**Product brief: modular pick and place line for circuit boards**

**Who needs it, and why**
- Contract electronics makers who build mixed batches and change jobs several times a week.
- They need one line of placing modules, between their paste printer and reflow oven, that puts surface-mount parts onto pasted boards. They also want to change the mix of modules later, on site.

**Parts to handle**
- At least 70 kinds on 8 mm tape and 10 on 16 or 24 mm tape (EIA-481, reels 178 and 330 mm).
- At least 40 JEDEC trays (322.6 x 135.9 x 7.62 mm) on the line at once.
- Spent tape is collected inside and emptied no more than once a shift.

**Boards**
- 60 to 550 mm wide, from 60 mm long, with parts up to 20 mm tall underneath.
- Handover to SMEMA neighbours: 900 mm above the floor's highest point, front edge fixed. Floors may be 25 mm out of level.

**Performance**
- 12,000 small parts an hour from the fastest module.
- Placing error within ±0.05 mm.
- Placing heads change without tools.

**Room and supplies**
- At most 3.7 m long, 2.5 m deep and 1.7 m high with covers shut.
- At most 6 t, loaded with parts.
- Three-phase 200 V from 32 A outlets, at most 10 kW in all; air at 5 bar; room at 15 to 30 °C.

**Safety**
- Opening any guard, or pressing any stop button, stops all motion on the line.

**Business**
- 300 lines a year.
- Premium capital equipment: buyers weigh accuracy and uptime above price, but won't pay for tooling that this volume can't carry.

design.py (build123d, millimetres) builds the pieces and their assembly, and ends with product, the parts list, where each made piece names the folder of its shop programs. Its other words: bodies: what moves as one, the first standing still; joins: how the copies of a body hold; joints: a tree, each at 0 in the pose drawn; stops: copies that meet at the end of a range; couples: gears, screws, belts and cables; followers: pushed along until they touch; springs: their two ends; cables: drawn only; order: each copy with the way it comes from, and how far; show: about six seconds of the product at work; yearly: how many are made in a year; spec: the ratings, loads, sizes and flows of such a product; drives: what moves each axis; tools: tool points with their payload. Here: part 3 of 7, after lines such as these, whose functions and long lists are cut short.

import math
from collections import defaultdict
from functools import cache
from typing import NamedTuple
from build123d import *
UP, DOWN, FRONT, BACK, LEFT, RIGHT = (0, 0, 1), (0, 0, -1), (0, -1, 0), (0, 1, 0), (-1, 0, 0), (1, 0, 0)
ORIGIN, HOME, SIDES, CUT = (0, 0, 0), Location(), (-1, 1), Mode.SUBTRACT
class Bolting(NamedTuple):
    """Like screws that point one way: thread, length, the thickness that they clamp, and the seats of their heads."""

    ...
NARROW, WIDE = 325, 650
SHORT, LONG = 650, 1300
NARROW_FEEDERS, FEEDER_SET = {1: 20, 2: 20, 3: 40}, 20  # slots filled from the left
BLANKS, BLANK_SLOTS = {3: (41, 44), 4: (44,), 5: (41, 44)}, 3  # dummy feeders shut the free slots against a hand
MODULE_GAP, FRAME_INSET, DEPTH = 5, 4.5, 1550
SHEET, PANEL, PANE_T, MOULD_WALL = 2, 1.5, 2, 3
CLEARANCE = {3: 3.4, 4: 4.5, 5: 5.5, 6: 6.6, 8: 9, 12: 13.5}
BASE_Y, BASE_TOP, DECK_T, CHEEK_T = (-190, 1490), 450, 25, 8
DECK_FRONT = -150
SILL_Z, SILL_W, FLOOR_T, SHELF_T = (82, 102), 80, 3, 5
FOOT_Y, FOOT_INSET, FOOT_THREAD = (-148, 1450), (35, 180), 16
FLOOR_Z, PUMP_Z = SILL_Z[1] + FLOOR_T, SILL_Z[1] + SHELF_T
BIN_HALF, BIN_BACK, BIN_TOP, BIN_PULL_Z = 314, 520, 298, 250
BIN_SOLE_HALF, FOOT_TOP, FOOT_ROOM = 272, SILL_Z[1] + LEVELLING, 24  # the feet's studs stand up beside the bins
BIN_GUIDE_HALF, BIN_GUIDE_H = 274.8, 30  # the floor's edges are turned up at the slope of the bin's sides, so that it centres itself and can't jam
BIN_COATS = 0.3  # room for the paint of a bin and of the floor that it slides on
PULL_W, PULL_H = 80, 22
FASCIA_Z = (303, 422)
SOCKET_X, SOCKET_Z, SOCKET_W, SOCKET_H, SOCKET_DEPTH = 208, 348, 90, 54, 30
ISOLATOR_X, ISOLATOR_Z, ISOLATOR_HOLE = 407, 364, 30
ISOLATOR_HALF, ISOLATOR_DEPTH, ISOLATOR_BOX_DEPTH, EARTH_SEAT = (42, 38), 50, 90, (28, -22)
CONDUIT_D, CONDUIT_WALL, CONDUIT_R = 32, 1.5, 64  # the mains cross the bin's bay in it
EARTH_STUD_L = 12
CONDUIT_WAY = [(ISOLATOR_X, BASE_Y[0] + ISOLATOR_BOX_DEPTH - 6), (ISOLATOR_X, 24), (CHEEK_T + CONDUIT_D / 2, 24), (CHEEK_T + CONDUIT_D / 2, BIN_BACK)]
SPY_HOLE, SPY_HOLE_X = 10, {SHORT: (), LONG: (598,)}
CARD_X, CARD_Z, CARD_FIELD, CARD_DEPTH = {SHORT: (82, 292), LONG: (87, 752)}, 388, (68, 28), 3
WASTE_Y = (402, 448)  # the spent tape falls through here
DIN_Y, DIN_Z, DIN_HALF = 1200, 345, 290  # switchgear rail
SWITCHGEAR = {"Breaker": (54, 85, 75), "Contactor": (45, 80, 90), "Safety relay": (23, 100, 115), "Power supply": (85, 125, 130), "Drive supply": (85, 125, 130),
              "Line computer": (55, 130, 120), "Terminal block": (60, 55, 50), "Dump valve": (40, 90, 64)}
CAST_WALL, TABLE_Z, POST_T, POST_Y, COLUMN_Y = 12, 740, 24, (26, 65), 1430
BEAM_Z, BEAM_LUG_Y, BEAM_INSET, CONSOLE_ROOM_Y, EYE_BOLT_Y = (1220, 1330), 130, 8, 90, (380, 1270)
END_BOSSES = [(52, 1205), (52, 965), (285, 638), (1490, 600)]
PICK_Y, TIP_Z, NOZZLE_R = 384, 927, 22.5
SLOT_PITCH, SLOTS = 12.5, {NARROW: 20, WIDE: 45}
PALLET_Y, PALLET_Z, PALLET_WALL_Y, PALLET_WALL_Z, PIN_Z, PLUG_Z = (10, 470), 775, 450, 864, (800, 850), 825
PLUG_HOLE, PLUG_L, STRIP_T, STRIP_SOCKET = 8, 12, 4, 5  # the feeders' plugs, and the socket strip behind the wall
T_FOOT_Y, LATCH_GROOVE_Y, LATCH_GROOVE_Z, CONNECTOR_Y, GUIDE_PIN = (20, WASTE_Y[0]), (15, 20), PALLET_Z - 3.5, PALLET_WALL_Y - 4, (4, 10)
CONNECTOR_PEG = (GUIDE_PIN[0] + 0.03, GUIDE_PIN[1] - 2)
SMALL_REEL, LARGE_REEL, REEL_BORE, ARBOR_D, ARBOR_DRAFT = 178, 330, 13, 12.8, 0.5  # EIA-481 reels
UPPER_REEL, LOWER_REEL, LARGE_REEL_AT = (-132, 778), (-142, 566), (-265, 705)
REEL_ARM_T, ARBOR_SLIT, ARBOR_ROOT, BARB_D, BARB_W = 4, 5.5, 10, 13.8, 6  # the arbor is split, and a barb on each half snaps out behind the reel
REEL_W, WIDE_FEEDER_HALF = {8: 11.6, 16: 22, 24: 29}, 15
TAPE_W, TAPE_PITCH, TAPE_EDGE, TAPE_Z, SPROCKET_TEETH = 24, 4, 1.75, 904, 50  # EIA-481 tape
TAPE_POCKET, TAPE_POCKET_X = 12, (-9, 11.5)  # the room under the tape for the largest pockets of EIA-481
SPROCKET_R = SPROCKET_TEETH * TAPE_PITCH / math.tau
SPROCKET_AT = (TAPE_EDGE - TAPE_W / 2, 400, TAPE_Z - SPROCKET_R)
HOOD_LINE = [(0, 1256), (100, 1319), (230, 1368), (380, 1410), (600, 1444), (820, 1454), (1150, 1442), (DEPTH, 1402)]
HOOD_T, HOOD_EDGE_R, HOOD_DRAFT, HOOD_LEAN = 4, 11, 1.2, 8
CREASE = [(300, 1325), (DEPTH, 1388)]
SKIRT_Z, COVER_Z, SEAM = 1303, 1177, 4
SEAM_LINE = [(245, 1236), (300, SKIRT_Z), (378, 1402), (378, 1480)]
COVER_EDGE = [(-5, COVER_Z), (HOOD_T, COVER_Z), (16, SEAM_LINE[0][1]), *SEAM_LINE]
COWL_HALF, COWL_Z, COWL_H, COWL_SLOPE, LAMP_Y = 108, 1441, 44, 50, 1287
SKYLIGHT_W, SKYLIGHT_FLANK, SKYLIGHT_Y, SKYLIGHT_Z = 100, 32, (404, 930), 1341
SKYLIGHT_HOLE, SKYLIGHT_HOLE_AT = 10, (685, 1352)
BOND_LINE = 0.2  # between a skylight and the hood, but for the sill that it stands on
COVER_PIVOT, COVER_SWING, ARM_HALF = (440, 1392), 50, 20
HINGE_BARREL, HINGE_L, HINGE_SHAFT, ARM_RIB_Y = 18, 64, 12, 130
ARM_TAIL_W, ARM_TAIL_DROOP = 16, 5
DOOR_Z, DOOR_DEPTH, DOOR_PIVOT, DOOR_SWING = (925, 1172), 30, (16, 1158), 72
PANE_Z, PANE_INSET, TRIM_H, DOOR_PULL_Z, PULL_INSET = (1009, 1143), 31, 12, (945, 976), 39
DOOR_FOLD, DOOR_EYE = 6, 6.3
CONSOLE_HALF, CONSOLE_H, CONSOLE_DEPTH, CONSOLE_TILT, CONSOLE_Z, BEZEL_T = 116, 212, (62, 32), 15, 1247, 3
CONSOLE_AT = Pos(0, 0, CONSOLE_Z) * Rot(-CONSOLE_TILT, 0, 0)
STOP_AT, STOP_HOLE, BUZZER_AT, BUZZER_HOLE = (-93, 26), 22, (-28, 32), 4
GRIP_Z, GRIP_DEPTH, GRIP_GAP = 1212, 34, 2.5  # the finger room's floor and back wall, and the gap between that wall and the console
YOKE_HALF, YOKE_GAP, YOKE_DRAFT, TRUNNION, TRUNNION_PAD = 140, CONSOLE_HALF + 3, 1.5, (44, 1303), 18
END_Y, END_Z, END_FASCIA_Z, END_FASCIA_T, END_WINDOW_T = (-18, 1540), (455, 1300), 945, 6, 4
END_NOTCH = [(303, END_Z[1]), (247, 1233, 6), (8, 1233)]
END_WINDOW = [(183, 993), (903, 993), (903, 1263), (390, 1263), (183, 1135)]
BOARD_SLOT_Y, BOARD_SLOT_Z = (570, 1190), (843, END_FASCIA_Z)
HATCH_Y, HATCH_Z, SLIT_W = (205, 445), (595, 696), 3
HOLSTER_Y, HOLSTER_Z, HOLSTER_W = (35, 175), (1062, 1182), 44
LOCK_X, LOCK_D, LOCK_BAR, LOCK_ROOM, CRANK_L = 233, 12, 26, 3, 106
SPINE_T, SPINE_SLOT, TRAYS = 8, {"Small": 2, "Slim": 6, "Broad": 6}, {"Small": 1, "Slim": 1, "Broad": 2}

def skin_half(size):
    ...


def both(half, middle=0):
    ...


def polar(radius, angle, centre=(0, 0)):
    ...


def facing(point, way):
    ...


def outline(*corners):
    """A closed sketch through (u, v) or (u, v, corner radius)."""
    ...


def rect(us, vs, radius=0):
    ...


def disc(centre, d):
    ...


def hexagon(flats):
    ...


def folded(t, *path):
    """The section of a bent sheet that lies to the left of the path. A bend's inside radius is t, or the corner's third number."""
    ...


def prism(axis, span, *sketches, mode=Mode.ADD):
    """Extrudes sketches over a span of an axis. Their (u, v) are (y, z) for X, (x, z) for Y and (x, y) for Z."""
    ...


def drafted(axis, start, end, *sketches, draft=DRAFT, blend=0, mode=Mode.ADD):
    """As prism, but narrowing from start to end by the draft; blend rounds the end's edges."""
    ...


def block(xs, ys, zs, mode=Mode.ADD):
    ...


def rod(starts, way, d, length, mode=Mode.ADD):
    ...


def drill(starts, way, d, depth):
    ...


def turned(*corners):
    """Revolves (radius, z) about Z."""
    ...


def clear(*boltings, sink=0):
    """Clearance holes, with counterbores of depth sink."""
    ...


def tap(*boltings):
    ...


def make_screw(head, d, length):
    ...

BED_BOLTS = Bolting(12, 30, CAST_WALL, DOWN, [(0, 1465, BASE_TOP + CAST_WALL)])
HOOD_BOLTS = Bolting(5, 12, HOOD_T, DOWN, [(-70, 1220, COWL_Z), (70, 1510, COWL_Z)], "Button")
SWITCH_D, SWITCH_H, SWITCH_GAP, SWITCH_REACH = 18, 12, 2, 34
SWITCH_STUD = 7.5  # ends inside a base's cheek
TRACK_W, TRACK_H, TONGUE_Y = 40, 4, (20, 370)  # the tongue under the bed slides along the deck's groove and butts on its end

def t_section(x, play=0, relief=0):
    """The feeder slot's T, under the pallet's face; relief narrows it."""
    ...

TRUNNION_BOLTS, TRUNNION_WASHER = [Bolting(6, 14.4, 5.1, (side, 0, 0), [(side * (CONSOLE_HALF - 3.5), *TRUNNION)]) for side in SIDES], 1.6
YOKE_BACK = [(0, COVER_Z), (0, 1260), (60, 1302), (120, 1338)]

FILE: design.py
SCREEN = [(-100, 52, 3), (-4, 52), (-4, 16, 3), (101, 16, 3), (101, 197, 3), (-100, 197, 3)]
DISPLAY_X, DISPLAY_Z, KEY_X, KEY_Z, LAMP_STEM = both(90), (60, 188), (41, 84), 32, 20


def console_x(size):
    return (size - NARROW) / 2


def hood_crown(inset):
    line = Edge.make_spline([Vector(p) for p in HOOD_LINE])
    return Edge.make_spline([line @ (k / 16) + (line % (k / 16)).cross(Vector(UP)) * inset for k in range(17)])


@cache
def hood_form(size, inset):
    """The body that hood and top cover are skins of, or with an inset the room under them."""
    half = skin_half(size) - inset
    crown = hood_crown(inset)
    (y0, z0), (y1, z1) = CREASE
    nose, tail = crown @ 0, crown @ 1
    corners = [tail, (DEPTH + 20, tail.Y - 2), (DEPTH + 20, COVER_Z - inset), (inset, COVER_Z - inset), (inset, nose.Y - 10), (nose.X, nose.Y - 10), nose]
    with BuildPart() as part:
        prism("X", both(half + 2), Face(Wire([crown, *[Edge.make_line(a, b) for a, b in zip(corners, corners[1:]) if (Vector(a) - Vector(b)).length > 0.01]])))
        block(both(half + 2), (inset, tail.X - 0.1), (1100, 1500), Mode.INTERSECT)
        for side in SIDES:
            flank_x = lambda z: side * (half - (z - COVER_Z) * math.tan(math.radians(HOOD_DRAFT)))
            split(bisect_by=Plane((side * half, 0, COVER_Z), z_dir=(side, 0, math.tan(math.radians(HOOD_DRAFT)))), keep=Keep.BOTTOM)
            a, b = Vector(flank_x(z0), y0, z0), Vector(flank_x(z1), y1, z1)
            split(bisect_by=Plane(a, z_dir=(b - a).cross(Vector(-side * math.tan(math.radians(HOOD_LEAN)), 0, 1)) * side), keep=Keep.BOTTOM)
        skin = [part.faces().sort_by(Axis.Y)[0], part.faces().sort_by_distance((0, 800, 1500))[0]]
        fillet([e for face in skin for e in face.edges() if abs(e.center().X) > half - 30], HOOD_EDGE_R - inset)
        slope, top = math.radians(COWL_SLOPE), COWL_Z - inset
        cowl = COWL_HALF - inset * math.tan(slope / 2)
        foot, radius = cowl + COWL_H / math.tan(slope), HOOD_EDGE_R - inset
        prism("Y", (1000, tail.X - 0.1), outline((-foot, top - COWL_H), (foot, top - COWL_H), (cowl, top, radius), (-cowl, top, radius)))
    return part.part


@cache
def hood_skin(size):
    with BuildPart() as part:
        add(hood_form(size, 0))
        block(both(size), (DEPTH - 1, DEPTH + 30), (1100, 1500), CUT)
        add(hood_form(size, HOOD_T), mode=CUT)
    return part.part


def skylight_plan(size, side, gap=0):
    inner, outer = side * (skin_half(size) - SKYLIGHT_W - gap), side * (skin_half(size) - SKYLIGHT_FLANK + 6)
    front, back = SKYLIGHT_Y[0] - gap, SKYLIGHT_Y[1] + gap
    return outline((inner, front, 25), (outer, front, 5), (outer, back, 5), (inner, back, 25))


def skylight_flank(gap=0):
    front, back = SKYLIGHT_Y[0] - gap, SKYLIGHT_Y[1] + gap
    return outline((front, 1490, 6), (front, 1401, 6), (front + 80, SKYLIGHT_Z, 40), (back - 65, SKYLIGHT_Z, 30), (back, 1438, 6), (back, 1490, 6))


@cache
def skylight_room(size, side, gap=0):
    """What a corner window takes out of the hood."""
    with BuildPart() as part:
        prism("Z", (1404, 1480), skylight_plan(size, side, gap))
        prism("X", (side * (skin_half(size) - SKYLIGHT_FLANK), side * size), skylight_flank(gap))
    return part.part


def hood(size):
    with BuildPart() as part:
        add(hood_skin(size))
        prism("X", both(size), outline(*[(y + SEAM, z) for y, z in SEAM_LINE[1:]], (DEPTH, 1480), (DEPTH, SKIRT_Z)), mode=Mode.INTERSECT)
        add([skylight_room(size, side, BOND_LINE) for side in SIDES], mode=CUT)
        drill([(0, LAMP_Y, COWL_Z)], DOWN, LAMP_STEM, HOOD_T)
        clear(HOOD_BOLTS)
    return part.part


def skylight(side):
    """Drawn where it sits in a narrow hood."""
    with BuildPart() as part:
        add(hood_skin(NARROW))
        add(skylight_room(NARROW, side), mode=Mode.INTERSECT)
        prism("X", both(NARROW), disc(SKYLIGHT_HOLE_AT, SKYLIGHT_HOLE), mode=CUT)
    return part.part


def make_left_skylight():
    return skylight(-1)


def make_right_skylight():
    return skylight(1)


def console_notches(size):
    """Outline and floor of the console's room in the top cover, and of the finger room behind its grip."""
    x = console_x(size)
    return (rect(both(YOKE_GAP, x), (-20, 80), 6), SEAM_LINE[0][1]), (rect((x - 45, x + 75), (-20, 20), 6), GRIP_Z)


def top_cover(size):
    with BuildPart() as part:
        add(hood_skin(size))
        prism("X", both(size), outline(*COVER_EDGE, (-5, 1480)), mode=Mode.INTERSECT)
        for notch, floor in console_notches(size):
            prism("Z", (floor, 1400), notch, mode=CUT)
    return part.part


def grip_pocket_form():
    """Its top follows the console's underside."""
    half, low = YOKE_GAP + MOULD_WALL, GRIP_Z - MOULD_WALL
    with BuildPart(mode=Mode.PRIVATE) as form:
        drafted("Y", HOOD_T, GRIP_DEPTH + MOULD_WALL, rect(both(half), (low, CONSOLE_Z + 10), 6), blend=MOULD_WALL + 1.5)
        prism("Y", (HOOD_T, HOOD_T + MOULD_WALL), rect(both(half + 12), (low - 4, CONSOLE_Z + 10), 4))
        split(bisect_by=Plane(CONSOLE_AT).offset(-GRIP_GAP), keep=Keep.BOTTOM)
    return form.part


def make_grip_pocket():
    """Floor, sides and back wall of the finger room: they shut it, and the slit under the console, against the gantry."""
    with BuildPart() as part:
        add(grip_pocket_form())
        drafted("Y", HOOD_T, GRIP_DEPTH, rect(both(YOKE_GAP), (GRIP_Z, CONSOLE_Z + 10), 3), blend=1.5, mode=CUT)
    return part.part


def cover_arm_section():
    (y, z), crown = COVER_PIVOT, hood_crown(HOOD_T)
    tail = (z - BEAM_Z[1] - ARM_TAIL_W / 2) / math.sin(math.radians(COVER_SWING + ARM_TAIL_DROOP))
    with BuildSketch(mode=Mode.PRIVATE) as section:
        add(outline((y, z), (*polar(67, 171 + COVER_SWING, COVER_PIVOT), 9), (*polar(68, 192, COVER_PIVOT), 30), polar(68, 160, COVER_PIVOT), (ARM_RIB_Y, 1400),
                    (ARM_RIB_Y, 1322), (260, 1360, 300), (358, 1384, 9), (362, 1362, 30), (372, BEAM_Z[1]), (386, BEAM_Z[1]), (y + 7, z - 10)))
        add(disc(COVER_PIVOT, 28))
        with Locations(polar(tail / 2, -ARM_TAIL_DROOP, COVER_PIVOT)):
            SlotCenterToCenter(tail, ARM_TAIL_W, -ARM_TAIL_DROOP)
        fillet([v for v in section.vertices() if abs(math.dist((v.X, v.Y), COVER_PIVOT) - 14) < 0.01], 9)
        add(Face(Wire([crown, Edge.make_line(crown @ 1, crown @ 0)])), mode=Mode.INTERSECT)
    return section.sketch


def make_cover_arm():
    """A gooseneck that runs on as a rib under the cover: its heel rests on the beam when shut, and its tail when open"""
    with BuildPart() as part:
        prism("X", both(ARM_HALF), cover_arm_section() - disc(COVER_PIVOT, HINGE_SHAFT))
    return part.part


def make_torque_hinge_barrel():
    with BuildPart() as part:
        rod([(ARM_HALF + 1, *COVER_PIVOT)], RIGHT, HINGE_BARREL + 0.04, HINGE_L)
        drill([(ARM_HALF + 1, *COVER_PIVOT)], RIGHT, HINGE_SHAFT + 0.02, HINGE_L - 5)
    return part.part


def make_torque_hinge_shaft():
    with BuildPart() as part:
        prism("X", (-ARM_HALF, ARM_HALF + HINGE_L - 4), disc(COVER_PIVOT, HINGE_SHAFT + 0.04))
    return part.part


def make_signal_lamp():
    with BuildPart() as part:
        prism("Y", both(24), rect(both(70), (0, 62), 6))
        prism("Y", (-24, 18), rect(both(64), (12, 57), 3), mode=CUT)
        for x in (0, 42):
            prism("Z", (12, 55), rect(both(18, x), (-22, 18), 8))
        rod([ORIGIN], DOWN, LAMP_STEM, 14)
    return part.part


def make_signal_lamp_lens():
    with BuildPart() as part:
        prism("Z", (12, 55), rect(both(20, -42), (-24, 18), 8))
    return part.part


def door_window(size):
    return rect(both(skin_half(size) - PANE_INSET - 10), (PANE_Z[0] + 10, PANE_Z[1] - 10), 6)


def door(size):
    half = skin_half(size) - 2
    with BuildPart() as part:
        prism("Z", DOOR_Z, folded(SHEET, (-half, DOOR_DEPTH), (-half, 0, DOOR_FOLD), (half, 0, DOOR_FOLD), (half, DOOR_DEPTH)))
        prism("Y", (0, SHEET), door_window(size), mode=CUT)
        prism("X", both(half), disc(DOOR_PIVOT, DOOR_EYE), mode=CUT)
    return part.part


def make_door_pivot():
    with BuildPart() as part:
        turned((0, -9), (2.5, -9), (2.5, 0), (3, 0), (3, 2.7), (5, 2.7), (5, 4.7, 0.5), (0, 4.7))
        prism("Z", (2.9, 4.7), hexagon(3), mode=CUT)
    return part.part


def make_door_switch():
    """One for each door, top cover and waste bin"""
    with BuildPart() as part:
        turned((0, -SWITCH_STUD), (3, -SWITCH_STUD), (3, 0), (SWITCH_D / 2, 0), (SWITCH_D / 2, SWITCH_H, 1), (0, SWITCH_H))
    return part.part


def make_switch_actuator():
    """Its foot lies on the guard's inner face, y = 0; with the guard shut, its coded end stands before the switch"""
    with BuildPart() as part:
        prism("X", (-10, 0), outline((0, -SWITCH_D / 2), *[(SWITCH_REACH + SWITCH_D / 2, z, 6) for z in both(SWITCH_D / 2)], (0, SWITCH_D / 2)))
        prism("Y", (0, 4), rect((-36, 0), both(SWITCH_D / 2)))
    return part.part


def door_pane_outline(size):
    half, (low, top) = skin_half(size) - PANE_INSET, PANE_Z
    return outline((-half, low, 10), (half, low, 10), (half, top), (-half, top))


def door_pane(size):
    with BuildPart() as part:
        prism("Y", (-2, 0), door_pane_outline(size))
    return part.part


def door_trim_section():
    z = PANE_Z[1]
    return outline((0, z), (0, z + TRIM_H), (-2, z + TRIM_H), (-6, z + 5, 1), (-6, z, 1))


def door_trim(size):
    """The ledge that caps the pane."""
    with BuildPart() as part:
        prism("X", both(skin_half(size) - PANE_INSET), door_trim_section())
    return part.part


def door_pull_section():
    low, top = DOOR_PULL_Z
    return outline((0, low), (0, top), (-9, top, 2), (-9, top - 10, 2), (-3, top - 10), (-3, low + 15), (-11, low + 15, 2), (-11, low, 2))


def door_pull(size):
    with BuildPart() as part:
        prism("X", both(skin_half(size) - PULL_INSET), door_pull_section())
    return part.part


def yoke_window():
    with BuildPart() as part:
        drafted("Y", -10, 84, rect(both(YOKE_GAP), (1208, 1400), 4), draft=YOKE_DRAFT)
    return part.part


def yoke_section():
    return outline(*YOKE_BACK, (102, 1360, 6), (-10, 1272, 25), (-10, COVER_Z))


def yoke_casting():
    with BuildPart() as part:
        drafted("Y", -10, 125, rect(both(YOKE_HALF), (COVER_Z + 0.3, 1400), 3), draft=-YOKE_DRAFT)
        prism("X", both(2 * YOKE_HALF), yoke_section(), mode=Mode.INTERSECT)
        add(yoke_window(), mode=CUT)
        drafted("Y", -10, -17, rect(both(YOKE_GAP - 4), (1188, 1208), 4), draft=10)
    return part.part


def make_yoke():
    """The frame round the console; its lower bar is the top cover's grip."""
    with BuildPart() as part:
        add(yoke_casting())
        prism("X", both(2 * YOKE_HALF), disc(TRUNNION, 6), mode=CUT)
    return part.part


def console_form(inset):
    """The console's wedge, or with an inset the room in it."""
    low, top = CONSOLE_DEPTH
    with BuildPart() as part:
        drafted("Y", BEZEL_T, low + 5, rect(both(CONSOLE_HALF - inset), (inset, CONSOLE_H - inset), 9 - inset), draft=1.8)
        split(bisect_by=Plane((0, low - inset, 0), z_dir=(0, CONSOLE_H, low - top)), keep=Keep.BOTTOM)
        fillet(part.faces().sort_by(Axis.Y)[-1].edges(), 4.5 - inset)
    return part.part


def console_cable_hole():
    with BuildPart() as part:
        drafted("Y", 62, 48, disc((-45, 50), 13), draft=2)
    return part.part


def console_outside():
    with BuildPart() as part:
        for bolts in TRUNNION_BOLTS:
            x, y, z = bolts.at(CONSOLE_AT.inverse()).seats[0]
            drafted("X", x, x + 8 * bolts.way[0], disc((y, z), TRUNNION_PAD), draft=2)
        add(CONSOLE_AT.inverse() * yoke_window(), mode=Mode.INTERSECT)
        add(console_form(0))
    return part.part


def washer_seats():
    """Flats inside the console's side walls, which run out toward the bezel."""
    with BuildPart() as part:
        for bolts in TRUNNION_BOLTS:
            x, y, z = bolts.at(CONSOLE_AT.inverse()).seats[0]
            prism("X", (x, x - 2 * bolts.way[0]), rect((y - TRUNNION_PAD, y + TRUNNION_PAD / 2 + 1), both(TRUNNION_PAD / 2 + 1, z), 6))
    return part.part


def make_trunnion_screw():
    bolts = TRUNNION_BOLTS[0]
    with BuildPart() as part:
        add(Pos(0, 0, TRUNNION_WASHER) * make_screw(bolts.head, bolts.d, bolts.length + TRUNNION_WASHER))
        rod([ORIGIN], UP, TRUNNION_PAD, TRUNNION_WASHER)
    return part.part


def make_console_shell():
    """A tub, open toward the bezel, with a pad on each side that is screwed to the yoke."""
    with BuildPart() as part:
        add(console_outside())
        add([console_form(BEZEL_T), console_cable_hole(), washer_seats()], mode=CUT)
        clear(*[bolts.at(CONSOLE_AT.inverse())._replace(grip=8) for bolts in TRUNNION_BOLTS])
    return part.part


def bezel_outside():
    with BuildPart() as part:
        prism("Y", (0, BEZEL_T), rect(both(CONSOLE_HALF), (0, CONSOLE_H), 9))
        prism("Y", (-2, 0), rect(both(11, KEY_X[1]), both(10, KEY_Z), 3))
    return part.part


def make_console_bezel():
    with BuildPart() as part:
        add(bezel_outside())
        prism("Y", (0, BEZEL_T), rect(DISPLAY_X, DISPLAY_Z, 2), disc(STOP_AT, STOP_HOLE), disc(BUZZER_AT, BUZZER_HOLE), mode=CUT)
        prism("Y", (BEZEL_T - 2, BEZEL_T), rect(both(8, KEY_X[1]), both(7, KEY_Z), 1), mode=CUT)
    return part.part


def make_touch_screen():
    with BuildPart() as part:
        prism("Y", (-1.5, 0), outline(*SCREEN))
        prism("Y", (-1.5, 0), rect(both(11.3, KEY_X[1]), both(10.3, KEY_Z), 3), mode=CUT)
        block((-62, 92), (-1.5, -1.1), (76, 168), CUT)
        prism("Y", (0, 16), rect((DISPLAY_X[0] + 0.5, DISPLAY_X[1] - 0.5), (DISPLAY_Z[0] + 0.5, DISPLAY_Z[1] - 0.5), 2))
    return part.part


def make_stop_button():
    with BuildPart() as part:
        turned((0, -30), (STOP_HOLE / 2, -30), (STOP_HOLE / 2, 0), (14, 0), (14, 5), (10, 5), (10, 8), (15, 8), (15, 19, 5), (0, 21))
    return part.part


def make_green_key_pair():
    """Membrane keys on an adhesive back."""
    with BuildPart() as part:
        prism("Y", (-2, 0), *[rect(both(12, side * 14), both(10), 3) for side in SIDES])
        block(both(8), (-0.4, 0), both(7))
    return part.part


# ---------------------------------------------------------------- bases; origin on the floor at the left end
BAY_X, DECK_Z, TRACK_FLOOR = SHORT / 2, BASE_TOP - DECK_T, BASE_TOP - TRACK_H - 1
BASE_END_HOLES, LINK_WAY = [(205, 405), (1440, 130)], (1352, 362)
BASE_TIE, TIE_THREAD, TIE_SHOULDER = (-60, 325), 8, 10  # reached through the bin's opening
PUMP_Y, PUMP_MOUNT_H, PUMP_H = 1380, 16, 160  # behind the switchgear, before the fan
PUMP_FOOT_Z = PUMP_Z + PUMP_MOUNT_H
PUMP_BOLTS = Bolting(5, 10, 4, DOWN, [(side * 115, PUMP_Y, PUMP_Z + 4) for side in SIDES], "Button")
BASE_FAN_AT, BASE_FAN_CUTOUT = (BAY_X, 195), 125
BIN_SWITCH, BIN_ACTUATOR_X = (BIN_BACK + SWITCH_REACH, 280), BAY_X - CHEEK_T - SWITCH_H - SWITCH_GAP  # behind the back wall of a bin's bay, where no tape falls
SHELF_WAY = (200, 160)  # the bin switches' cable passes the equipment shelf here
INLET_AT, INLET_D, INLET_DEPTH, COUPLING_X, AIR_PORT, REGULATOR_X = (90, 200), 40, 12, 11, 13.16, BAY_X + DIN_HALF - 25

def rail_xs():
    """The middles of the switchgear on its rail, 8 apart."""
    widths = [w for w, _, _ in SWITCHGEAR.values()]
    return {unit: BAY_X - DIN_HALF + 8 * (k + 1) + sum(widths[:k]) + widths[k] / 2 for k, unit in enumerate(SWITCHGEAR)}


def foot_places(length):
    return [(x, y) for y, inset in zip(FOOT_Y, FOOT_INSET) for x in (inset, length - inset, SHORT)[:2 + (length == LONG)]]


def fascia_bolts(length):
    return Bolting(5, 12, SHEET, DOWN, [(x, DECK_FRONT + 22, BASE_TOP + SHEET) for x in (60, length - 60)], "Button")


def back_bolts(length):
    return Bolting(5, 12, SHEET, FRONT, [(100, BASE_Y[1] + SHEET, sum(SILL_Z) / 2), (length - 100, BASE_Y[1] + SHEET, DECK_Z + 7)], "Button")


def module_seats(length):
    return [x + BAY_X + k * NARROW / 2 for x in range(0, length, SHORT) for k in (-1, 0, 1)]


def deck_outline(length):
    """With ways for the spent tape and for the cables."""
    ways = [(292, (WASTE_Y[0] - 12, WASTE_Y[1] + 12), 15), (265, (1250, 1385), 25)]
    return rect((0, length), (DECK_FRONT, BASE_Y[1])) - [rect(both(half, x + BAY_X), ys, radius) for x in range(0, length, SHORT) for half, ys, radius in ways]


def deck_tracks(length):
    return [rect(both(TRACK_W / 2, x), (DECK_FRONT - 20, TONGUE_Y[1]), 10) for x in module_seats(length)]


def deck_bolts(length):
    return BED_BOLTS.at(*[Pos(x, 0, 0) for x in module_seats(length)]), fascia_bolts(length), back_bolts(length)._replace(seats=back_bolts(length).seats[1:])


def deck(length):
    """Its grooves and tapped holes take narrow and wide modules alike; with the fascia off, a module draws out forward"""
    with BuildPart() as part:
        prism("Z", (DECK_Z, BASE_TOP), deck_outline(length))
        prism("Z", (TRACK_FLOOR, BASE_TOP), *deck_tracks(length), mode=CUT)
        tap(*deck_bolts(length))
    return part.part


def cheek(t, tie=None):
    """tie: the hole for the screw that ties two bases together."""
    holes = [disc(BASE_TIE, tie), *[disc(at, 5) for at in BASE_END_HOLES]] if tie else [rect(both(FOOT_ROOM / 2, y), (SILL_Z[0], FOOT_TOP + 6), 8) for y in FOOT_Y]
    with BuildPart() as part:
        prism("X", (0, t), outline((BASE_Y[0], SILL_Z[1]), (BASE_Y[1], SILL_Z[1]), (BASE_Y[1], DECK_Z), (DECK_FRONT, DECK_Z), (DECK_FRONT, FASCIA_Z[0] - 2, 6), (BASE_Y[0], FASCIA_Z[0] - 2)))
        prism("X", (0, t), rect((620, 1100), (180, 350), 40), disc(LINK_WAY, 80), *holes, *[disc(BIN_SWITCH, 6)] * (tie != TIE_SHOULDER), mode=CUT)  # a bin's switch sits on the right of its bay
    return part.part


def make_base_tie():
    with BuildPart() as part:
        turned((0, -CHEEK_T - 13), (TIE_THREAD / 2, -CHEEK_T - 13), (TIE_THREAD / 2, 0.2 - CHEEK_T), (TIE_SHOULDER / 2 - 0.02, 0.2 - CHEEK_T), (TIE_SHOULDER / 2 - 0.02, 0), (8, 0), (8, 7, 0.8), (0, 7))
        prism("Z", (3, 7), hexagon(5), mode=CUT)
    return part.part


def foot_xs(length):
    return sorted({x for x, _ in foot_places(length)})


def sill_bolts(length):
    return back_bolts(length)._replace(seats=back_bolts(length).seats[:1]).at(Pos(0, -FOOT_Y[1], 0))


def sill(length):
    with BuildPart() as part:
        block((0, length), both(SILL_W / 2), SILL_Z)
        prism("Z", SILL_Z, *[disc((x, 0), FOOT_THREAD) for x in foot_xs(length)], mode=CUT)
        tap(sill_bolts(length))
    return part.part


def mains_notch():
    """As wide as the conduit's bore, for the bush that lines it."""
    half = CONDUIT_D / 2 - CONDUIT_WALL + 0.1
    prism("Y", BASE_Y, rect(both(CHEEK_T + CONDUIT_D / 2 + half, -BAY_X), both(half, ISOLATOR_Z), 14), mode=CUT)


def make_mains_conduit():
    """A steel tube from the isolator's box to the back wall of the bin's bay"""
    with BuildPart() as part:
        with BuildLine():
            FilletPolyline(*[(*at, ISOLATOR_Z) for at in CONDUIT_WAY], radius=CONDUIT_R)
        with BuildSketch(Plane((*CONDUIT_WAY[0], ISOLATOR_Z), z_dir=BACK)):
            Circle(CONDUIT_D / 2)
            Circle(CONDUIT_D / 2 - CONDUIT_WALL, mode=CUT)
        sweep()
    return part.part


def make_cable_bush():
    """Keeps cables off the edges of a wall that they pass. A flat on its flange clears the cheek"""
    r, bore = CONDUIT_D / 2 - CONDUIT_WALL - 0.05, 13.4
    with BuildPart() as part:
        turned((bore, -15, 0.5), (r, -15), (r, 0), (18, 0), (18, 2), (bore, 2, 1.5))
        block((-20, 0.2 - CONDUIT_D / 2), both(20), (0, 2), CUT)
    return part.part


def make_bin_floor():
    low, spread = SILL_Z[1], BIN_GUIDE_H * (BIN_HALF - BIN_SOLE_HALF) / (BIN_TOP - 1 - FLOOR_Z)
    flank = [(BIN_GUIDE_HALF, low), (BIN_GUIDE_HALF + spread, low + BIN_GUIDE_H)]
    with BuildPart() as part:
        prism("X", both(BAY_X - CHEEK_T), folded(FLOOR_T, (BASE_Y[0], low), (BIN_BACK + FLOOR_T, low), (BIN_BACK + FLOOR_T, DECK_Z)))
        prism("Z", (low, FLOOR_Z), *[rect(sorted((side * (BIN_SOLE_HALF - 6), side * BAY_X)), (FOOT_Y[0] - FOOT_ROOM / 2, BIN_BACK - 20), 4) for side in SIDES], mode=CUT)
        prism("Y", (FOOT_Y[0] + FOOT_ROOM, BIN_BACK - 40), folded(FLOOR_T, *[(-x, z) for x, z in flank[::-1]], *flank))
        prism("Y", (BIN_BACK, BIN_BACK + FLOOR_T), rect((BIN_ACTUATOR_X - 39, BIN_ACTUATOR_X + 3), both(SWITCH_D / 2 + 3, BIN_SWITCH[1]), 3), mode=CUT)  # for the actuator on the bin's back
        mains_notch()
    return part.part


def make_equipment_shelf():
    """Carries the switchgear and the vacuum pump"""
    with BuildPart() as part:
        prism("X", both(BAY_X - CHEEK_T), folded(SHELF_T, (DIN_Y - SHELF_T, DECK_Z), (DIN_Y - SHELF_T, SILL_Z[1]), (BASE_Y[1] - 5, SILL_Z[1])))
        prism("Z", (SILL_Z[1], PUMP_Z), *[disc((x, FOOT_Y[1]), FOOT_ROOM) for x in (*both(BAY_X - FOOT_INSET[1]), BAY_X)], mode=CUT)
        prism("Y", (DIN_Y - SHELF_T, DIN_Y), disc(SHELF_WAY, CONDUIT_D - 2 * CONDUIT_WALL + 0.2), mode=CUT)
        mains_notch()
        tap(PUMP_BOLTS)
    return part.part


def fascia(length):
    front, top = BASE_Y[0], BASE_TOP + SHEET
    sockets = [rect(both(SOCKET_W / 2, x + SOCKET_X), both(SOCKET_H / 2, SOCKET_Z), 3) for x in range(0, length, NARROW)]
    with BuildPart() as part:
        prism("X", (3, length - 3), folded(SHEET, (DECK_FRONT + 40, top), (DECK_FRONT - 6, top), (front, FASCIA_Z[1]), (front, FASCIA_Z[0]), (front + 22, FASCIA_Z[0])))
        prism("Y", (front, front + SHEET), disc((ISOLATOR_X, ISOLATOR_Z), ISOLATOR_HOLE), *sockets, *[disc((x, ISOLATOR_Z), SPY_HOLE) for x in SPY_HOLE_X[length]], mode=CUT)
        for y, mode in ((front + SHEET, Mode.ADD), (front, CUT)):  # sunk fields for cards
            fields = [Plane.XZ.offset(-y) * rect(both(CARD_FIELD[0] / 2, x), both(CARD_FIELD[1] / 2, CARD_Z), 2 * CARD_DEPTH) for x in CARD_X[length]]
            extrude([field.face() for field in fields], CARD_DEPTH, dir=BACK, taper=45, mode=mode)
        clear(fascia_bolts(length))
    return part.part


def base_back(length):
    """The rear panel; its top is the duct for the modules' cables. Room air enters by its slots at the switchgear, and the fan draws it down over the pump and out"""
    y = BASE_Y[1] + SHEET
    vents = [rect(both(50, BAY_X + 125 * (k - 1.5)), both(3, z), 2) for k in range(4) for z in range(295, 416, 15)]
    with BuildPart() as part:
        prism("X", (2, length - 2), folded(SHEET, (y, SILL_Z[0]), (y, BASE_TOP - 6), (DEPTH + 45, BASE_TOP - 6), (DEPTH + 45, 585), (DEPTH + 6, 585)))
        prism("Y", (BASE_Y[1], y), disc(INLET_AT, INLET_D), rect(*[both(BASE_FAN_CUTOUT / 2, at) for at in BASE_FAN_AT], 1), *vents, mode=CUT)
        clear(back_bolts(length))
    return part.part


def base_end(side):
    """Its inner face is x = 0. The right one runs forward to the cart."""
    front, top = BASE_Y[0] - (35 if side > 0 else 5), BASE_TOP - 4
    with BuildPart() as part:
        block((0, side * SHEET), (front + 5, BASE_Y[1] + 5), (SILL_Z[0] + 12, top))
        if side > 0:
            prism("Z", (322, top), folded(SHEET, (-18, front), (SHEET, front), (SHEET, front + 20)))
        prism("X", both(SHEET), rect(both(12, 1335), (195, 325), 11), rect(both(SLIT_W / 2, 232), (155, 310)), *[disc(at, CLEARANCE[5]) for at in BASE_END_HOLES], mode=CUT)
    return part.part


def make_left_base_end():
    return base_end(-1)


def make_right_base_end():
    return base_end(1)


def make_waste_bin():
    """Behind its square front the sides slope in, clear of the levelling feet."""
    front, low, relief = BASE_Y[0], FLOOR_Z + BIN_COATS, 2.2 * PANEL
    with BuildPart() as part:
        prism("Y", (front + relief, BIN_BACK - relief), folded(PANEL, (-BIN_HALF, BIN_TOP - 1), (-BIN_SOLE_HALF, low), (BIN_SOLE_HALF, low), (BIN_HALF, BIN_TOP - 1)))
        prism("X", both(BIN_SOLE_HALF - relief), folded(PANEL, (front, BIN_TOP), (front, low), (BIN_BACK, low), (BIN_BACK, BIN_TOP)))
        block(both(BIN_HALF), (front, front + PANEL), (low + relief, BIN_TOP))
        flank = [(BIN_SOLE_HALF - relief, low + relief), (BIN_HALF - relief, BIN_TOP)]
        prism("Y", (BIN_BACK - PANEL, BIN_BACK), outline(*flank, *[(-x, z) for x, z in flank[::-1]]))
        prism("Y", (front, front + PANEL), rect(both(PULL_W / 2), both(PULL_H / 2, BIN_PULL_Z), 3), mode=CUT)
    return part.part


def dock_socket_form():
    mouth = lambda grow: rect(both(SOCKET_W / 2 + grow), both(SOCKET_H / 2 + grow), 5 + grow)
    with BuildPart(mode=Mode.PRIVATE) as form:
        prism("Y", (SHEET, SHEET + MOULD_WALL), mouth(4))
        for end in (-2, SOCKET_DEPTH):
            drafted("Y", SHEET, end, mouth(-0.2))
    return form.part


def make_dock_socket():
    """A cart's quarter-turn lock passes the slot in its floor, and draws its flange against the back of the fascia."""
    floor = SOCKET_DEPTH - MOULD_WALL
    with BuildPart() as part:
        add(dock_socket_form())
        drafted("Y", -2, floor, rect(both(SOCKET_W / 2 - MOULD_WALL), both(SOCKET_H / 2 - MOULD_WALL), 2), mode=CUT)
        prism("Y", (floor, SOCKET_DEPTH), rect(both(LOCK_BAR / 2 + LOCK_ROOM, LOCK_X - SOCKET_X), both(LOCK_D / 2 + LOCK_ROOM), 2), mode=CUT)
    return part.part


def make_isolator():
    with BuildPart() as part:
        prism("Y", (-5, 0), rect(*map(both, ISOLATOR_HALF), 6))
        rod([ORIGIN], BACK, ISOLATOR_HOLE, ISOLATOR_DEPTH)
        rod([ORIGIN], FRONT, 62, 18)
        prism("Y", (-34, -18), rect(both(30), both(7), 5))
    return part.part


def make_isolator_box():
    """Shuts in the isolator's terminals and the fascia's earth lug; the conduit enters by the gland in its lid"""
    with BuildPart() as part:
        prism("Y", (SHEET, ISOLATOR_BOX_DEPTH), rect(*map(both, ISOLATOR_HALF), 6))
        prism("Y", (SHEET + MOULD_WALL, ISOLATOR_BOX_DEPTH - MOULD_WALL), rect(*[both(half - MOULD_WALL) for half in ISOLATOR_HALF], 3), mode=CUT)
        prism("Y", (SHEET, ISOLATOR_DEPTH), disc((0, 0), ISOLATOR_HOLE), disc(EARTH_SEAT, 14), mode=CUT)
        prism("Y", (ISOLATOR_DEPTH, ISOLATOR_BOX_DEPTH), disc((0, 0), CONDUIT_D + 1), mode=CUT)
    return part.part


def make_earth_stud():
    """Welded to the fascia's back before the powder coat, and masked. Lug, toothed washer and nut are drawn as one with it"""
    with BuildPart() as part:
        turned((0, 0), (3.3, 0), (3.3, 1), (5, 1), (5, 3), (2.5, 3), (2.5, EARTH_STUD_L), (0, EARTH_STUD_L))
        prism("Z", (3, 7), hexagon(8))
    return part.part


def make_blanking_plug():
    """Shuts the isolator's hole in a fascia that has none"""
    with BuildPart() as part:
        rod([ORIGIN], FRONT, ISOLATOR_HOLE + 8, 3)
        rod([ORIGIN], BACK, ISOLATOR_HOLE, 12)
    return part.part


def make_levelling_foot():
    with BuildPart() as part:
        turned((0, 0), (20, 0), (20, 4), (FOOT_THREAD / 2, 10), (FOOT_THREAD / 2, FOOT_TOP), (0, FOOT_TOP))
        prism("Z", (12, 20), hexagon(17))
        prism("Z", (SILL_Z[0] - 8, SILL_Z[0]), hexagon(24))  # lock nut
    return part.part


def din_section():
    """Top-hat rail 35 x 7.5, EN 60715."""
    flank = [(0, 13.5), (6.5, 13.5), (6.5, 17.5), (7.5, 17.5), (7.5, 12.5), (1, 12.5)]
    return outline(*flank, *[(y, -z) for y, z in flank[::-1]])


def make_top_hat_rail():
    with BuildPart() as part:
        prism("X", (8 - DIN_HALF, DIN_HALF), din_section())  # it starts at the breaker, clear of the mains cables' bush
    return part.part


def make_rail_unit(w, h, depth):
    """Switchgear that clips to the top-hat rail"""
    with BuildPart() as part:
        block(both(w / 2), (3, depth - 12), both(h / 2))
        block(both(w / 2), (3, depth), both(22))
        block(both(w / 2), (3, 7.5), both(17.5), CUT)
    return part.part


def make_pump_mount():
    """Four rubber buffers, bonded to a sole plate, keep the pump's shaking from the frame"""
    with BuildPart() as part:
        block(both(125), both(50, PUMP_Y), (PUMP_Z, PUMP_Z + PUMP_BOLTS.grip))
        rod([(x, y, PUMP_Z) for x in both(85) for y in both(36, PUMP_Y)], UP, 15, PUMP_MOUNT_H)
        clear(PUMP_BOLTS)
    return part.part


def make_vacuum_pump():
    y, foot = PUMP_Y, PUMP_FOOT_Z
    with BuildPart() as part:
        block(both(100), both(50, y), (foot, foot + 4))
        prism("X", both(100), disc((y, foot + 56), 108))
        prism("Z", (foot + 60, foot + PUMP_H), *[rect(both(38, side * 60), both(42, y), 10) for side in SIDES])
        prism("X", both(25), disc((y, foot + 136), 40))  # intake filter
    return part.part


def make_filter_regulator():
    with BuildPart() as part:
        add(make_rail_unit(44, 50, 64))
        rod([(0, 34, -105)], UP, 38, 160)
        drill([(0, 64, 0)], FRONT, AIR_PORT, 12)  # G1/4 air inlet
    return part.part


def make_supply_socket():
    """Mains and air are plugged in here"""
    with BuildPart() as part:
        rod([(0, -INLET_DEPTH, 0)], BACK, INLET_D, INLET_DEPTH)
        rod([ORIGIN], BACK, INLET_D + 8, 22)
        drill([(0, 4, 0)], BACK, INLET_D, 18)
        rod([(x, 4, z) for x, z in (polar(12, angle) for angle in range(72, 360, 72))], BACK, 4, 14)
        rod([(COUPLING_X, 4, 0)], BACK, 10, 14)
        drill([(COUPLING_X, -INLET_DEPTH, 0)], BACK, 7, 40)
    return part.part


def make_air_inlet():
    """Takes the socket's place in a base that has its mains from its neighbour"""
    with BuildPart() as part:
        rod([(0, -INLET_DEPTH, 0)], BACK, INLET_D, INLET_DEPTH)
        rod([ORIGIN], BACK, INLET_D + 8, 4)
        rod([(COUPLING_X, 4, 0)], BACK, 10, 14)
        drill([(COUPLING_X, -INLET_DEPTH, 0)], BACK, 7, 40)
    return part.part


# ---------------------------------------------------------------- end covers; the inner face is x = 0
def end_wall(side):
    front, back = END_Y
    window = [(y + dy, z + dz, 6) for (y, z), (dy, dz) in zip(END_WINDOW, [(12, 12), (-12, 12), (-12, -12), (4, -12), (12, -7)])]
    with BuildPart() as part:
        prism("X", (0, side * SHEET), outline((front + 5, END_Z[0]), (back, END_Z[0]), (back, END_Z[1]), *END_NOTCH, (8, 920), (front + 5, 920)))
        prism("Z", (END_Z[0], 895), folded(SHEET, *[(-side * 22, front), (side * SHEET, front), (side * SHEET, front + 20)][::side]))
        prism("X", both(SHEET), outline(*window), rect(BOARD_SLOT_Y, BOARD_SLOT_Z, 4), *[disc(at, CLEARANCE[5]) for at in (*END_BOSSES, (401, 774))], mode=CUT)
        slits = [*[rect(HATCH_Y, both(SLIT_W / 2, z)) for z in HATCH_Z], *[rect(both(SLIT_W / 2, y), (HATCH_Z[0] + 6, HATCH_Z[1] - 6)) for y in HATCH_Y]]
        prism("X", both(SHEET), *slits, mode=CUT)  # a knock-out hatch, its slits
        drill([(-side * 12, front, END_Z[0] + 12)], BACK, CLEARANCE[6], SHEET)
    return part.part


def make_left_end_wall():
    return end_wall(-1)


def make_right_end_wall():
    return end_wall(1)


def end_window_outline():
    return outline(*[(*at, 4) for at in END_WINDOW])


def end_fascia_outline():
    return outline((8, END_FASCIA_Z), (DEPTH + 8, END_FASCIA_Z), (DEPTH + 8, END_Z[1]), *END_NOTCH) - end_window_outline() - [disc(at, 12) for at in END_BOSSES[:2]]


def make_end_fascia():
    with BuildPart() as part:
        prism("X", both(END_FASCIA_T / 2), end_fascia_outline())
    return part.part


def make_end_window():
    with BuildPart() as part:
        prism("X", both(END_WINDOW_T / 2), end_window_outline())
    return part.part


def end_trim_outline():
    low = END_WINDOW[2][1] - 2
    return outline((382, low), (DEPTH + 8, low), (DEPTH + 8, END_Z[1] - 3), (425, END_Z[1] - 3))


def make_end_trim():
    """The strip that caps the end window."""
    with BuildPart() as part:
        prism("X", both(PANE_T / 2), end_trim_outline())
    return part.part


def holster_form(inset=0):
    (front, back), (low, top), out = HOLSTER_Y, HOLSTER_Z, HOLSTER_W - inset
    with BuildPart(mode=Mode.PRIVATE) as form:
        drafted("X", 0, out, rect((front - 10, back + 4 * inset), (low + inset, top - inset), 3))
        prism("Z", HOLSTER_Z, outline((0, front + inset), (out, front + inset + 1, 16 - inset), (out, back + 20), (0, back + 20)), mode=Mode.INTERSECT)
    return form.part


def make_holster():
    """Holds the code scanner against the end fascia."""
    with BuildPart() as part:
        add(holster_form())
        add(holster_form(MOULD_WALL), mode=CUT)
    return part.part


def make_code_scanner():
    (front, back), low, top = HOLSTER_Y, HOLSTER_Z[0] + MOULD_WALL, HOLSTER_Z[1] - 6
    with BuildPart() as part:
        drafted("X", 0, HOLSTER_W - 6, outline((front + 18, low, 5), (back - 5, low, 5), (back, low + 40, 5), (back + 50, low + 40, 10), (back + 55, top, 18), (front + 18, top, 5)))
    return part.part


# ---------------------------------------------------------------- tape feeders; x = 0 is the slot's middle
SPROCKET_WALL, SPROCKET_T, SPROCKET_HUB, SPROCKET_BORE = (-7, -4), 0.8, (14, 4), 6.03
HOLDER_BOLTS = Bolting(4, 10, MOULD_WALL, RIGHT, [(SPROCKET_WALL[0] - MOULD_WALL, -38, z) for z in (795, 835)], "Button")
LATCH_X, LATCH_T, LATCH_PIVOT, LATCH_SWING, LATCH_REST_Z = 4, 2.5, (60, 785), 4, 808
LATCH_SPRING, LATCH_SPRING_COILS, LATCH_SPRING_FREE, LATCH_SPRING_BORE = (0.8, 6.5, 30), 16, 40, 7  # wire, outside and fitted length
LATCH_SPRING_AT = (LATCH_X + LATCH_T / 2, 14, LATCH_PIVOT[1] + 5)
HANDLE_HALF, HANDLE_Y, TROUGH_D = 10, (-192, -155), LARGE_REEL + 10
WIDE_TAIL = [(-20, 921), (-160, 920, 6), (-165, 930), (HANDLE_Y[0], 930, 4), (HANDLE_Y[0], 896, 4), (-100, 896, 10), (-60, 855, 10), (-60, PALLET_Z)]
TAPE_COVER_Y, TAPE_COVER_T, PEEL_SLOT_Y = (PICK_Y - 100, PICK_Y - 10), 0.5, both(1, PICK_Y - 18)
TRACK_HALF, TRACK_FROM = TAPE_W / 2 + 0.2, 258  # the tape comes up to its track here
SPOOL_AT, SPOOL_X, SPOOL_D, SPOOL_HUB, SPOOL_CUP, SPOOL_FLOOR = (140, 874), (-12, 11.7), 64, 34, 30, -6  # winds up the cover film
WINDER_D, WINDER_SPIGOT, WINDER_SHAFT = 28, 24, 5
SPOOL_FLANGE, SPOOL_BORE = 2, WINDER_SHAFT - 0.06
INDEXER_BOLTS = Bolting(3, 8, 3, RIGHT, [(SPROCKET_WALL[0], SPROCKET_AT[1] + side * 13, SPROCKET_AT[2]) for side in SIDES], "Button")


def feeder_outline(tail):
    """The nose rises over the tape, and turns it down round the sprocket."""
    y, hump = SPROCKET_AT[1], TAPE_Z + 4
    return outline((PALLET_WALL_Y, PALLET_Z), (PALLET_WALL_Y, hump, 14), (y, hump), (y - 6, TAPE_Z + 1, 8), (120, TAPE_Z + 1, 20), (60, 917), *tail)


def tape_chute():
    """The spent tape's way round the sprocket and down to the cutter."""
    y, inner, outer, out = SPROCKET_AT[1], SPROCKET_R - TAPE_POCKET, SPROCKET_R + 1, PALLET_Z - 10
    return outline((y - 6, TAPE_Z - TAPE_POCKET, 3), (y + inner, TAPE_Z - TAPE_POCKET, inner), (y + inner, out, 3), (y + outer, out, 3), (y + outer, TAPE_Z + 1, outer), (y - 6, TAPE_Z + 1, 3))


def tape_way(width):
    prism("X", both(width / 2 + 0.2), rect((125, SPROCKET_AT[1]), (TAPE_Z, TAPE_Z + 5)) + tape_chute(), mode=CUT)


def feeder_spine(half, tail):
    """A feeder's body from the nose back to its own tail, on the T-foot."""
    prism("X", both(half), feeder_outline(tail))
    prism("Y", T_FOOT_Y, t_section(0))


def feeder_pins():
    rod([(0, PALLET_WALL_Y, z) for z in PIN_Z], BACK, GUIDE_PIN[0] - 0.04, GUIDE_PIN[1])
    rod([(0, PALLET_WALL_Y, PLUG_Z)], BACK, PLUG_HOLE - 0.2, PLUG_L)


def connector_notch():
    return rect((CONNECTOR_Y, PALLET_WALL_Y + 10), both(34, PLUG_Z), 3)


def connector_seats(x):
    return [(x, CONNECTOR_Y, z) for z in PIN_Z]


def make_pallet_connector():
    """Its pins and its plug are pointed, and find their holes."""
    with BuildPart() as part:
        prism("Y", (CONNECTOR_Y, PALLET_WALL_Y), rect(both(SPINE_T / 2), both(30, PLUG_Z), 2))
        rod(connector_seats(0), FRONT, *CONNECTOR_PEG)
        feeder_pins()
        chamfer([edge for edge in part.edges().filter_by(GeomType.CIRCLE) if edge.arc_center.Y > PALLET_WALL_Y + 1], 1.4)
    return part.part


def narrow_feeder(reel_at, cradle):
    """An 8 mm feeder, drawn as one with the reel that lies in its cradle"""
    y, z = reel_at
    vee, low = SMALL_REEL / math.sqrt(2), SMALL_REEL / 2 + 3
    with BuildPart() as part:
        feeder_spine(6, [(-20, 921), (-100, 918), (-118, 908), (-42, 864), (-32, 820), (-32, z - 35), (-10, z - 35), (-10, PALLET_Z)])
        feeder_pins()
        tape_way(8)
        block(both(6), (-50, -20), (z - 32, z - 5))
        prism("X", both(8), outline(*cradle))
        prism("X", both(6.2), outline((y + vee - low, z - low), (y + low, z + low - vee), (y + low, z + 40), (y - vee - 40, z + 40), (y - vee + low, z - low)), mode=CUT)
        add(facing((0, y, z - 0.2), RIGHT) * reel(SMALL_REEL, REEL_W[8], 1.4))
    return part.part


def make_feeder_set():
    """Twenty 8 mm feeders side by side, with low and high cradles in turn, drawn as one"""
    lower = narrow_feeder(LOWER_REEL, [(-44, 596), (-125, 594), (-308, 558, 18), (-324, 520, 18), (-240, 478), (-185, 467), (-108, 467), (-44, 530)])
    upper = narrow_feeder(UPPER_REEL, [(-36, 805), (-116, 803), (-292, 781, 18), (-307, 746, 18), (-227, 703), (-165, 680), (-100, 680), (-36, 742)])
    with BuildPart() as part:
        block((0, (FEEDER_SET - 1) * SLOT_PITCH), both(10, 200), both(10, PLUG_Z))
        add([Pos(k * SLOT_PITCH, 0, 0) * (lower, upper)[k % 2] for k in range(FEEDER_SET)])
    return part.part


def make_dummy_feeder():
    """Its shield shuts three slots between pallet and door."""
    shield, top = (-6, -2), DOOR_Z[0] - 4
    with BuildPart() as part:
        feeder_spine(6, [(shield[0], top), (shield[0], PALLET_Z)])
        feeder_pins()
        block(both((BLANK_SLOTS * SLOT_PITCH - 4) / 2), shield, (TABLE_Z + 10, top))
    return part.part


def reel(d, width, flange):
    r, half = d / 2, width / 2
    window = lambda a: (disc((0, 0), 0.94 * d) - disc((0, 0), 0.46 * d)) & outline((0, 0), polar(d, a - 26), polar(d, a + 26))
    with BuildPart() as part:
        turned((REEL_BORE / 2, -half), (r, -half), (r, flange - half), (r - 4, flange - half), (r - 4, half - flange), (r, half - flange), (r, half), (REEL_BORE / 2, half))
        for side in SIDES:
            prism("Z", (side * half, side * (half - flange)), *[window(a) for a in range(30, 360, 90 if d == LARGE_REEL else 120)], mode=CUT)
    return part.part


def make_wide_reel():
    return reel(LARGE_REEL, REEL_W[24], 2.2)


def holder_pad(inset=0):
    return rect(both(20 - inset, -38), both(33 - inset, 815), 6 - inset)


def guide_hollow(reel_w):
    """The room between the tape guide's cheeks, under the trough that joins them."""
    left, right, (y, z) = -WIDE_FEEDER_HALF - 1.2, barb_x(reel_w)[-1] - 1.8, LARGE_REEL_AT
    with BuildPart(mode=Mode.PRIVATE) as form:
        drafted("Z", 480, 620, rect((left, right), (-440, -190)))
        prism("X", (left, right), disc((y, z), TROUGH_D + 2 * MOULD_WALL), mode=CUT)
    return form.part


def barb_x(reel_w):
    """Where the barbs begin, where they are highest, and the arbor's tip."""
    start = reel_w + 1.8 - WIDE_FEEDER_HALF
    return start, start + 0.6, start + 2.4


def arbor(reel_w):
    (y, z), root, (start, crest, tip) = LARGE_REEL_AT, -WIDE_FEEDER_HALF, barb_x(reel_w)
    with BuildPart(mode=Mode.PRIVATE) as form:
        barb = outline((start, y), (start, y + 6), (crest, y + BARB_D / 2), (tip, y + 5.9), (tip, y))
        revolve((Pos(0, 0, z) * barb).faces(), Axis((0, y, z), RIGHT))
        drafted("X", start, tip, rect(both(BARB_D, y), both(BARB_W / 2, z)), mode=Mode.INTERSECT)
        drafted("X", root, tip, disc((y, z), ARBOR_D), draft=ARBOR_DRAFT)
        drafted("X", tip, root + ARBOR_ROOT, rect(both(ARBOR_SLIT / 2, y), both(BARB_D, z)), draft=ARBOR_DRAFT, blend=1.5, mode=CUT)
    return form.part


def reel_arm(reel_w):
    """The plate beside a large reel, with its pad, arbor and bow, and the tape guide under the reel."""
    plate, r, (y, z) = (-WIDE_FEEDER_HALF - MOULD_WALL, -WIDE_FEEDER_HALF), LARGE_REEL / 2, LARGE_REEL_AT
    spot = lambda radius, angle: polar(radius, angle, LARGE_REEL_AT)
    bow = lambda inner: (disc((y, z), LARGE_REEL + 26) - disc((y, z), LARGE_REEL + inner)) & outline((y, z), spot(400, 128), spot(400, 180), spot(400, 226))
    guide = outline((-404, 592), (-416, 560, 20), (-416, 495, 5), (-392, 495, 5), (-388, 526, 3), (-355, 500, 12), (-215, 503, 5), (-208, 550), (y, z)) - disc((y, z), TROUGH_D)
    with BuildPart(mode=Mode.PRIVATE) as form:
        arm = outline((-16, 780, 8), (-16, 850, 8), (-110, 850, 20), (y - 35, z + 35, 20), (y - 30, z - 55, 4), (y + 28, z - 55, 4), (-75, 765, 20))
        drafted("X", plate[0], plate[0] + REEL_ARM_T, arm)
        prism("X", plate, rect(both(25, y), (520, z)))
        prism("X", plate, bow(10) + outline(spot(r + 6, 133), spot(r + 6, 128), spot(r + 45, 124), spot(r + 45, 128)))
        prism("X", (plate[1], plate[1] + 2), bow(10) - bow(16))
        drafted("X", plate[0], SPROCKET_WALL[0], holder_pad())
        drafted("X", plate[0], barb_x(reel_w)[-1], guide)
        add(guide_hollow(reel_w), mode=CUT)
        add(arbor(reel_w))
    return form.part


def handle_flank():
    return rect((HANDLE_Y[0] - 10, HANDLE_Y[1]), (885, 940), 4)


def make_medium_feeder():
    """A 16 mm feeder, drawn as one with the reel on its arbor"""
    with BuildPart() as part:
        add(reel_arm(REEL_W[16]))
        feeder_spine(WIDE_FEEDER_HALF, WIDE_TAIL)
        feeder_pins()
        tape_way(16)
        for side in SIDES:
            prism("X", (side * HANDLE_HALF, side * WIDE_FEEDER_HALF), handle_flank(), mode=CUT)
        add(facing((REEL_W[16] / 2 - WIDE_FEEDER_HALF, *LARGE_REEL_AT), RIGHT) * reel(LARGE_REEL, REEL_W[16], 2.5))
    return part.part
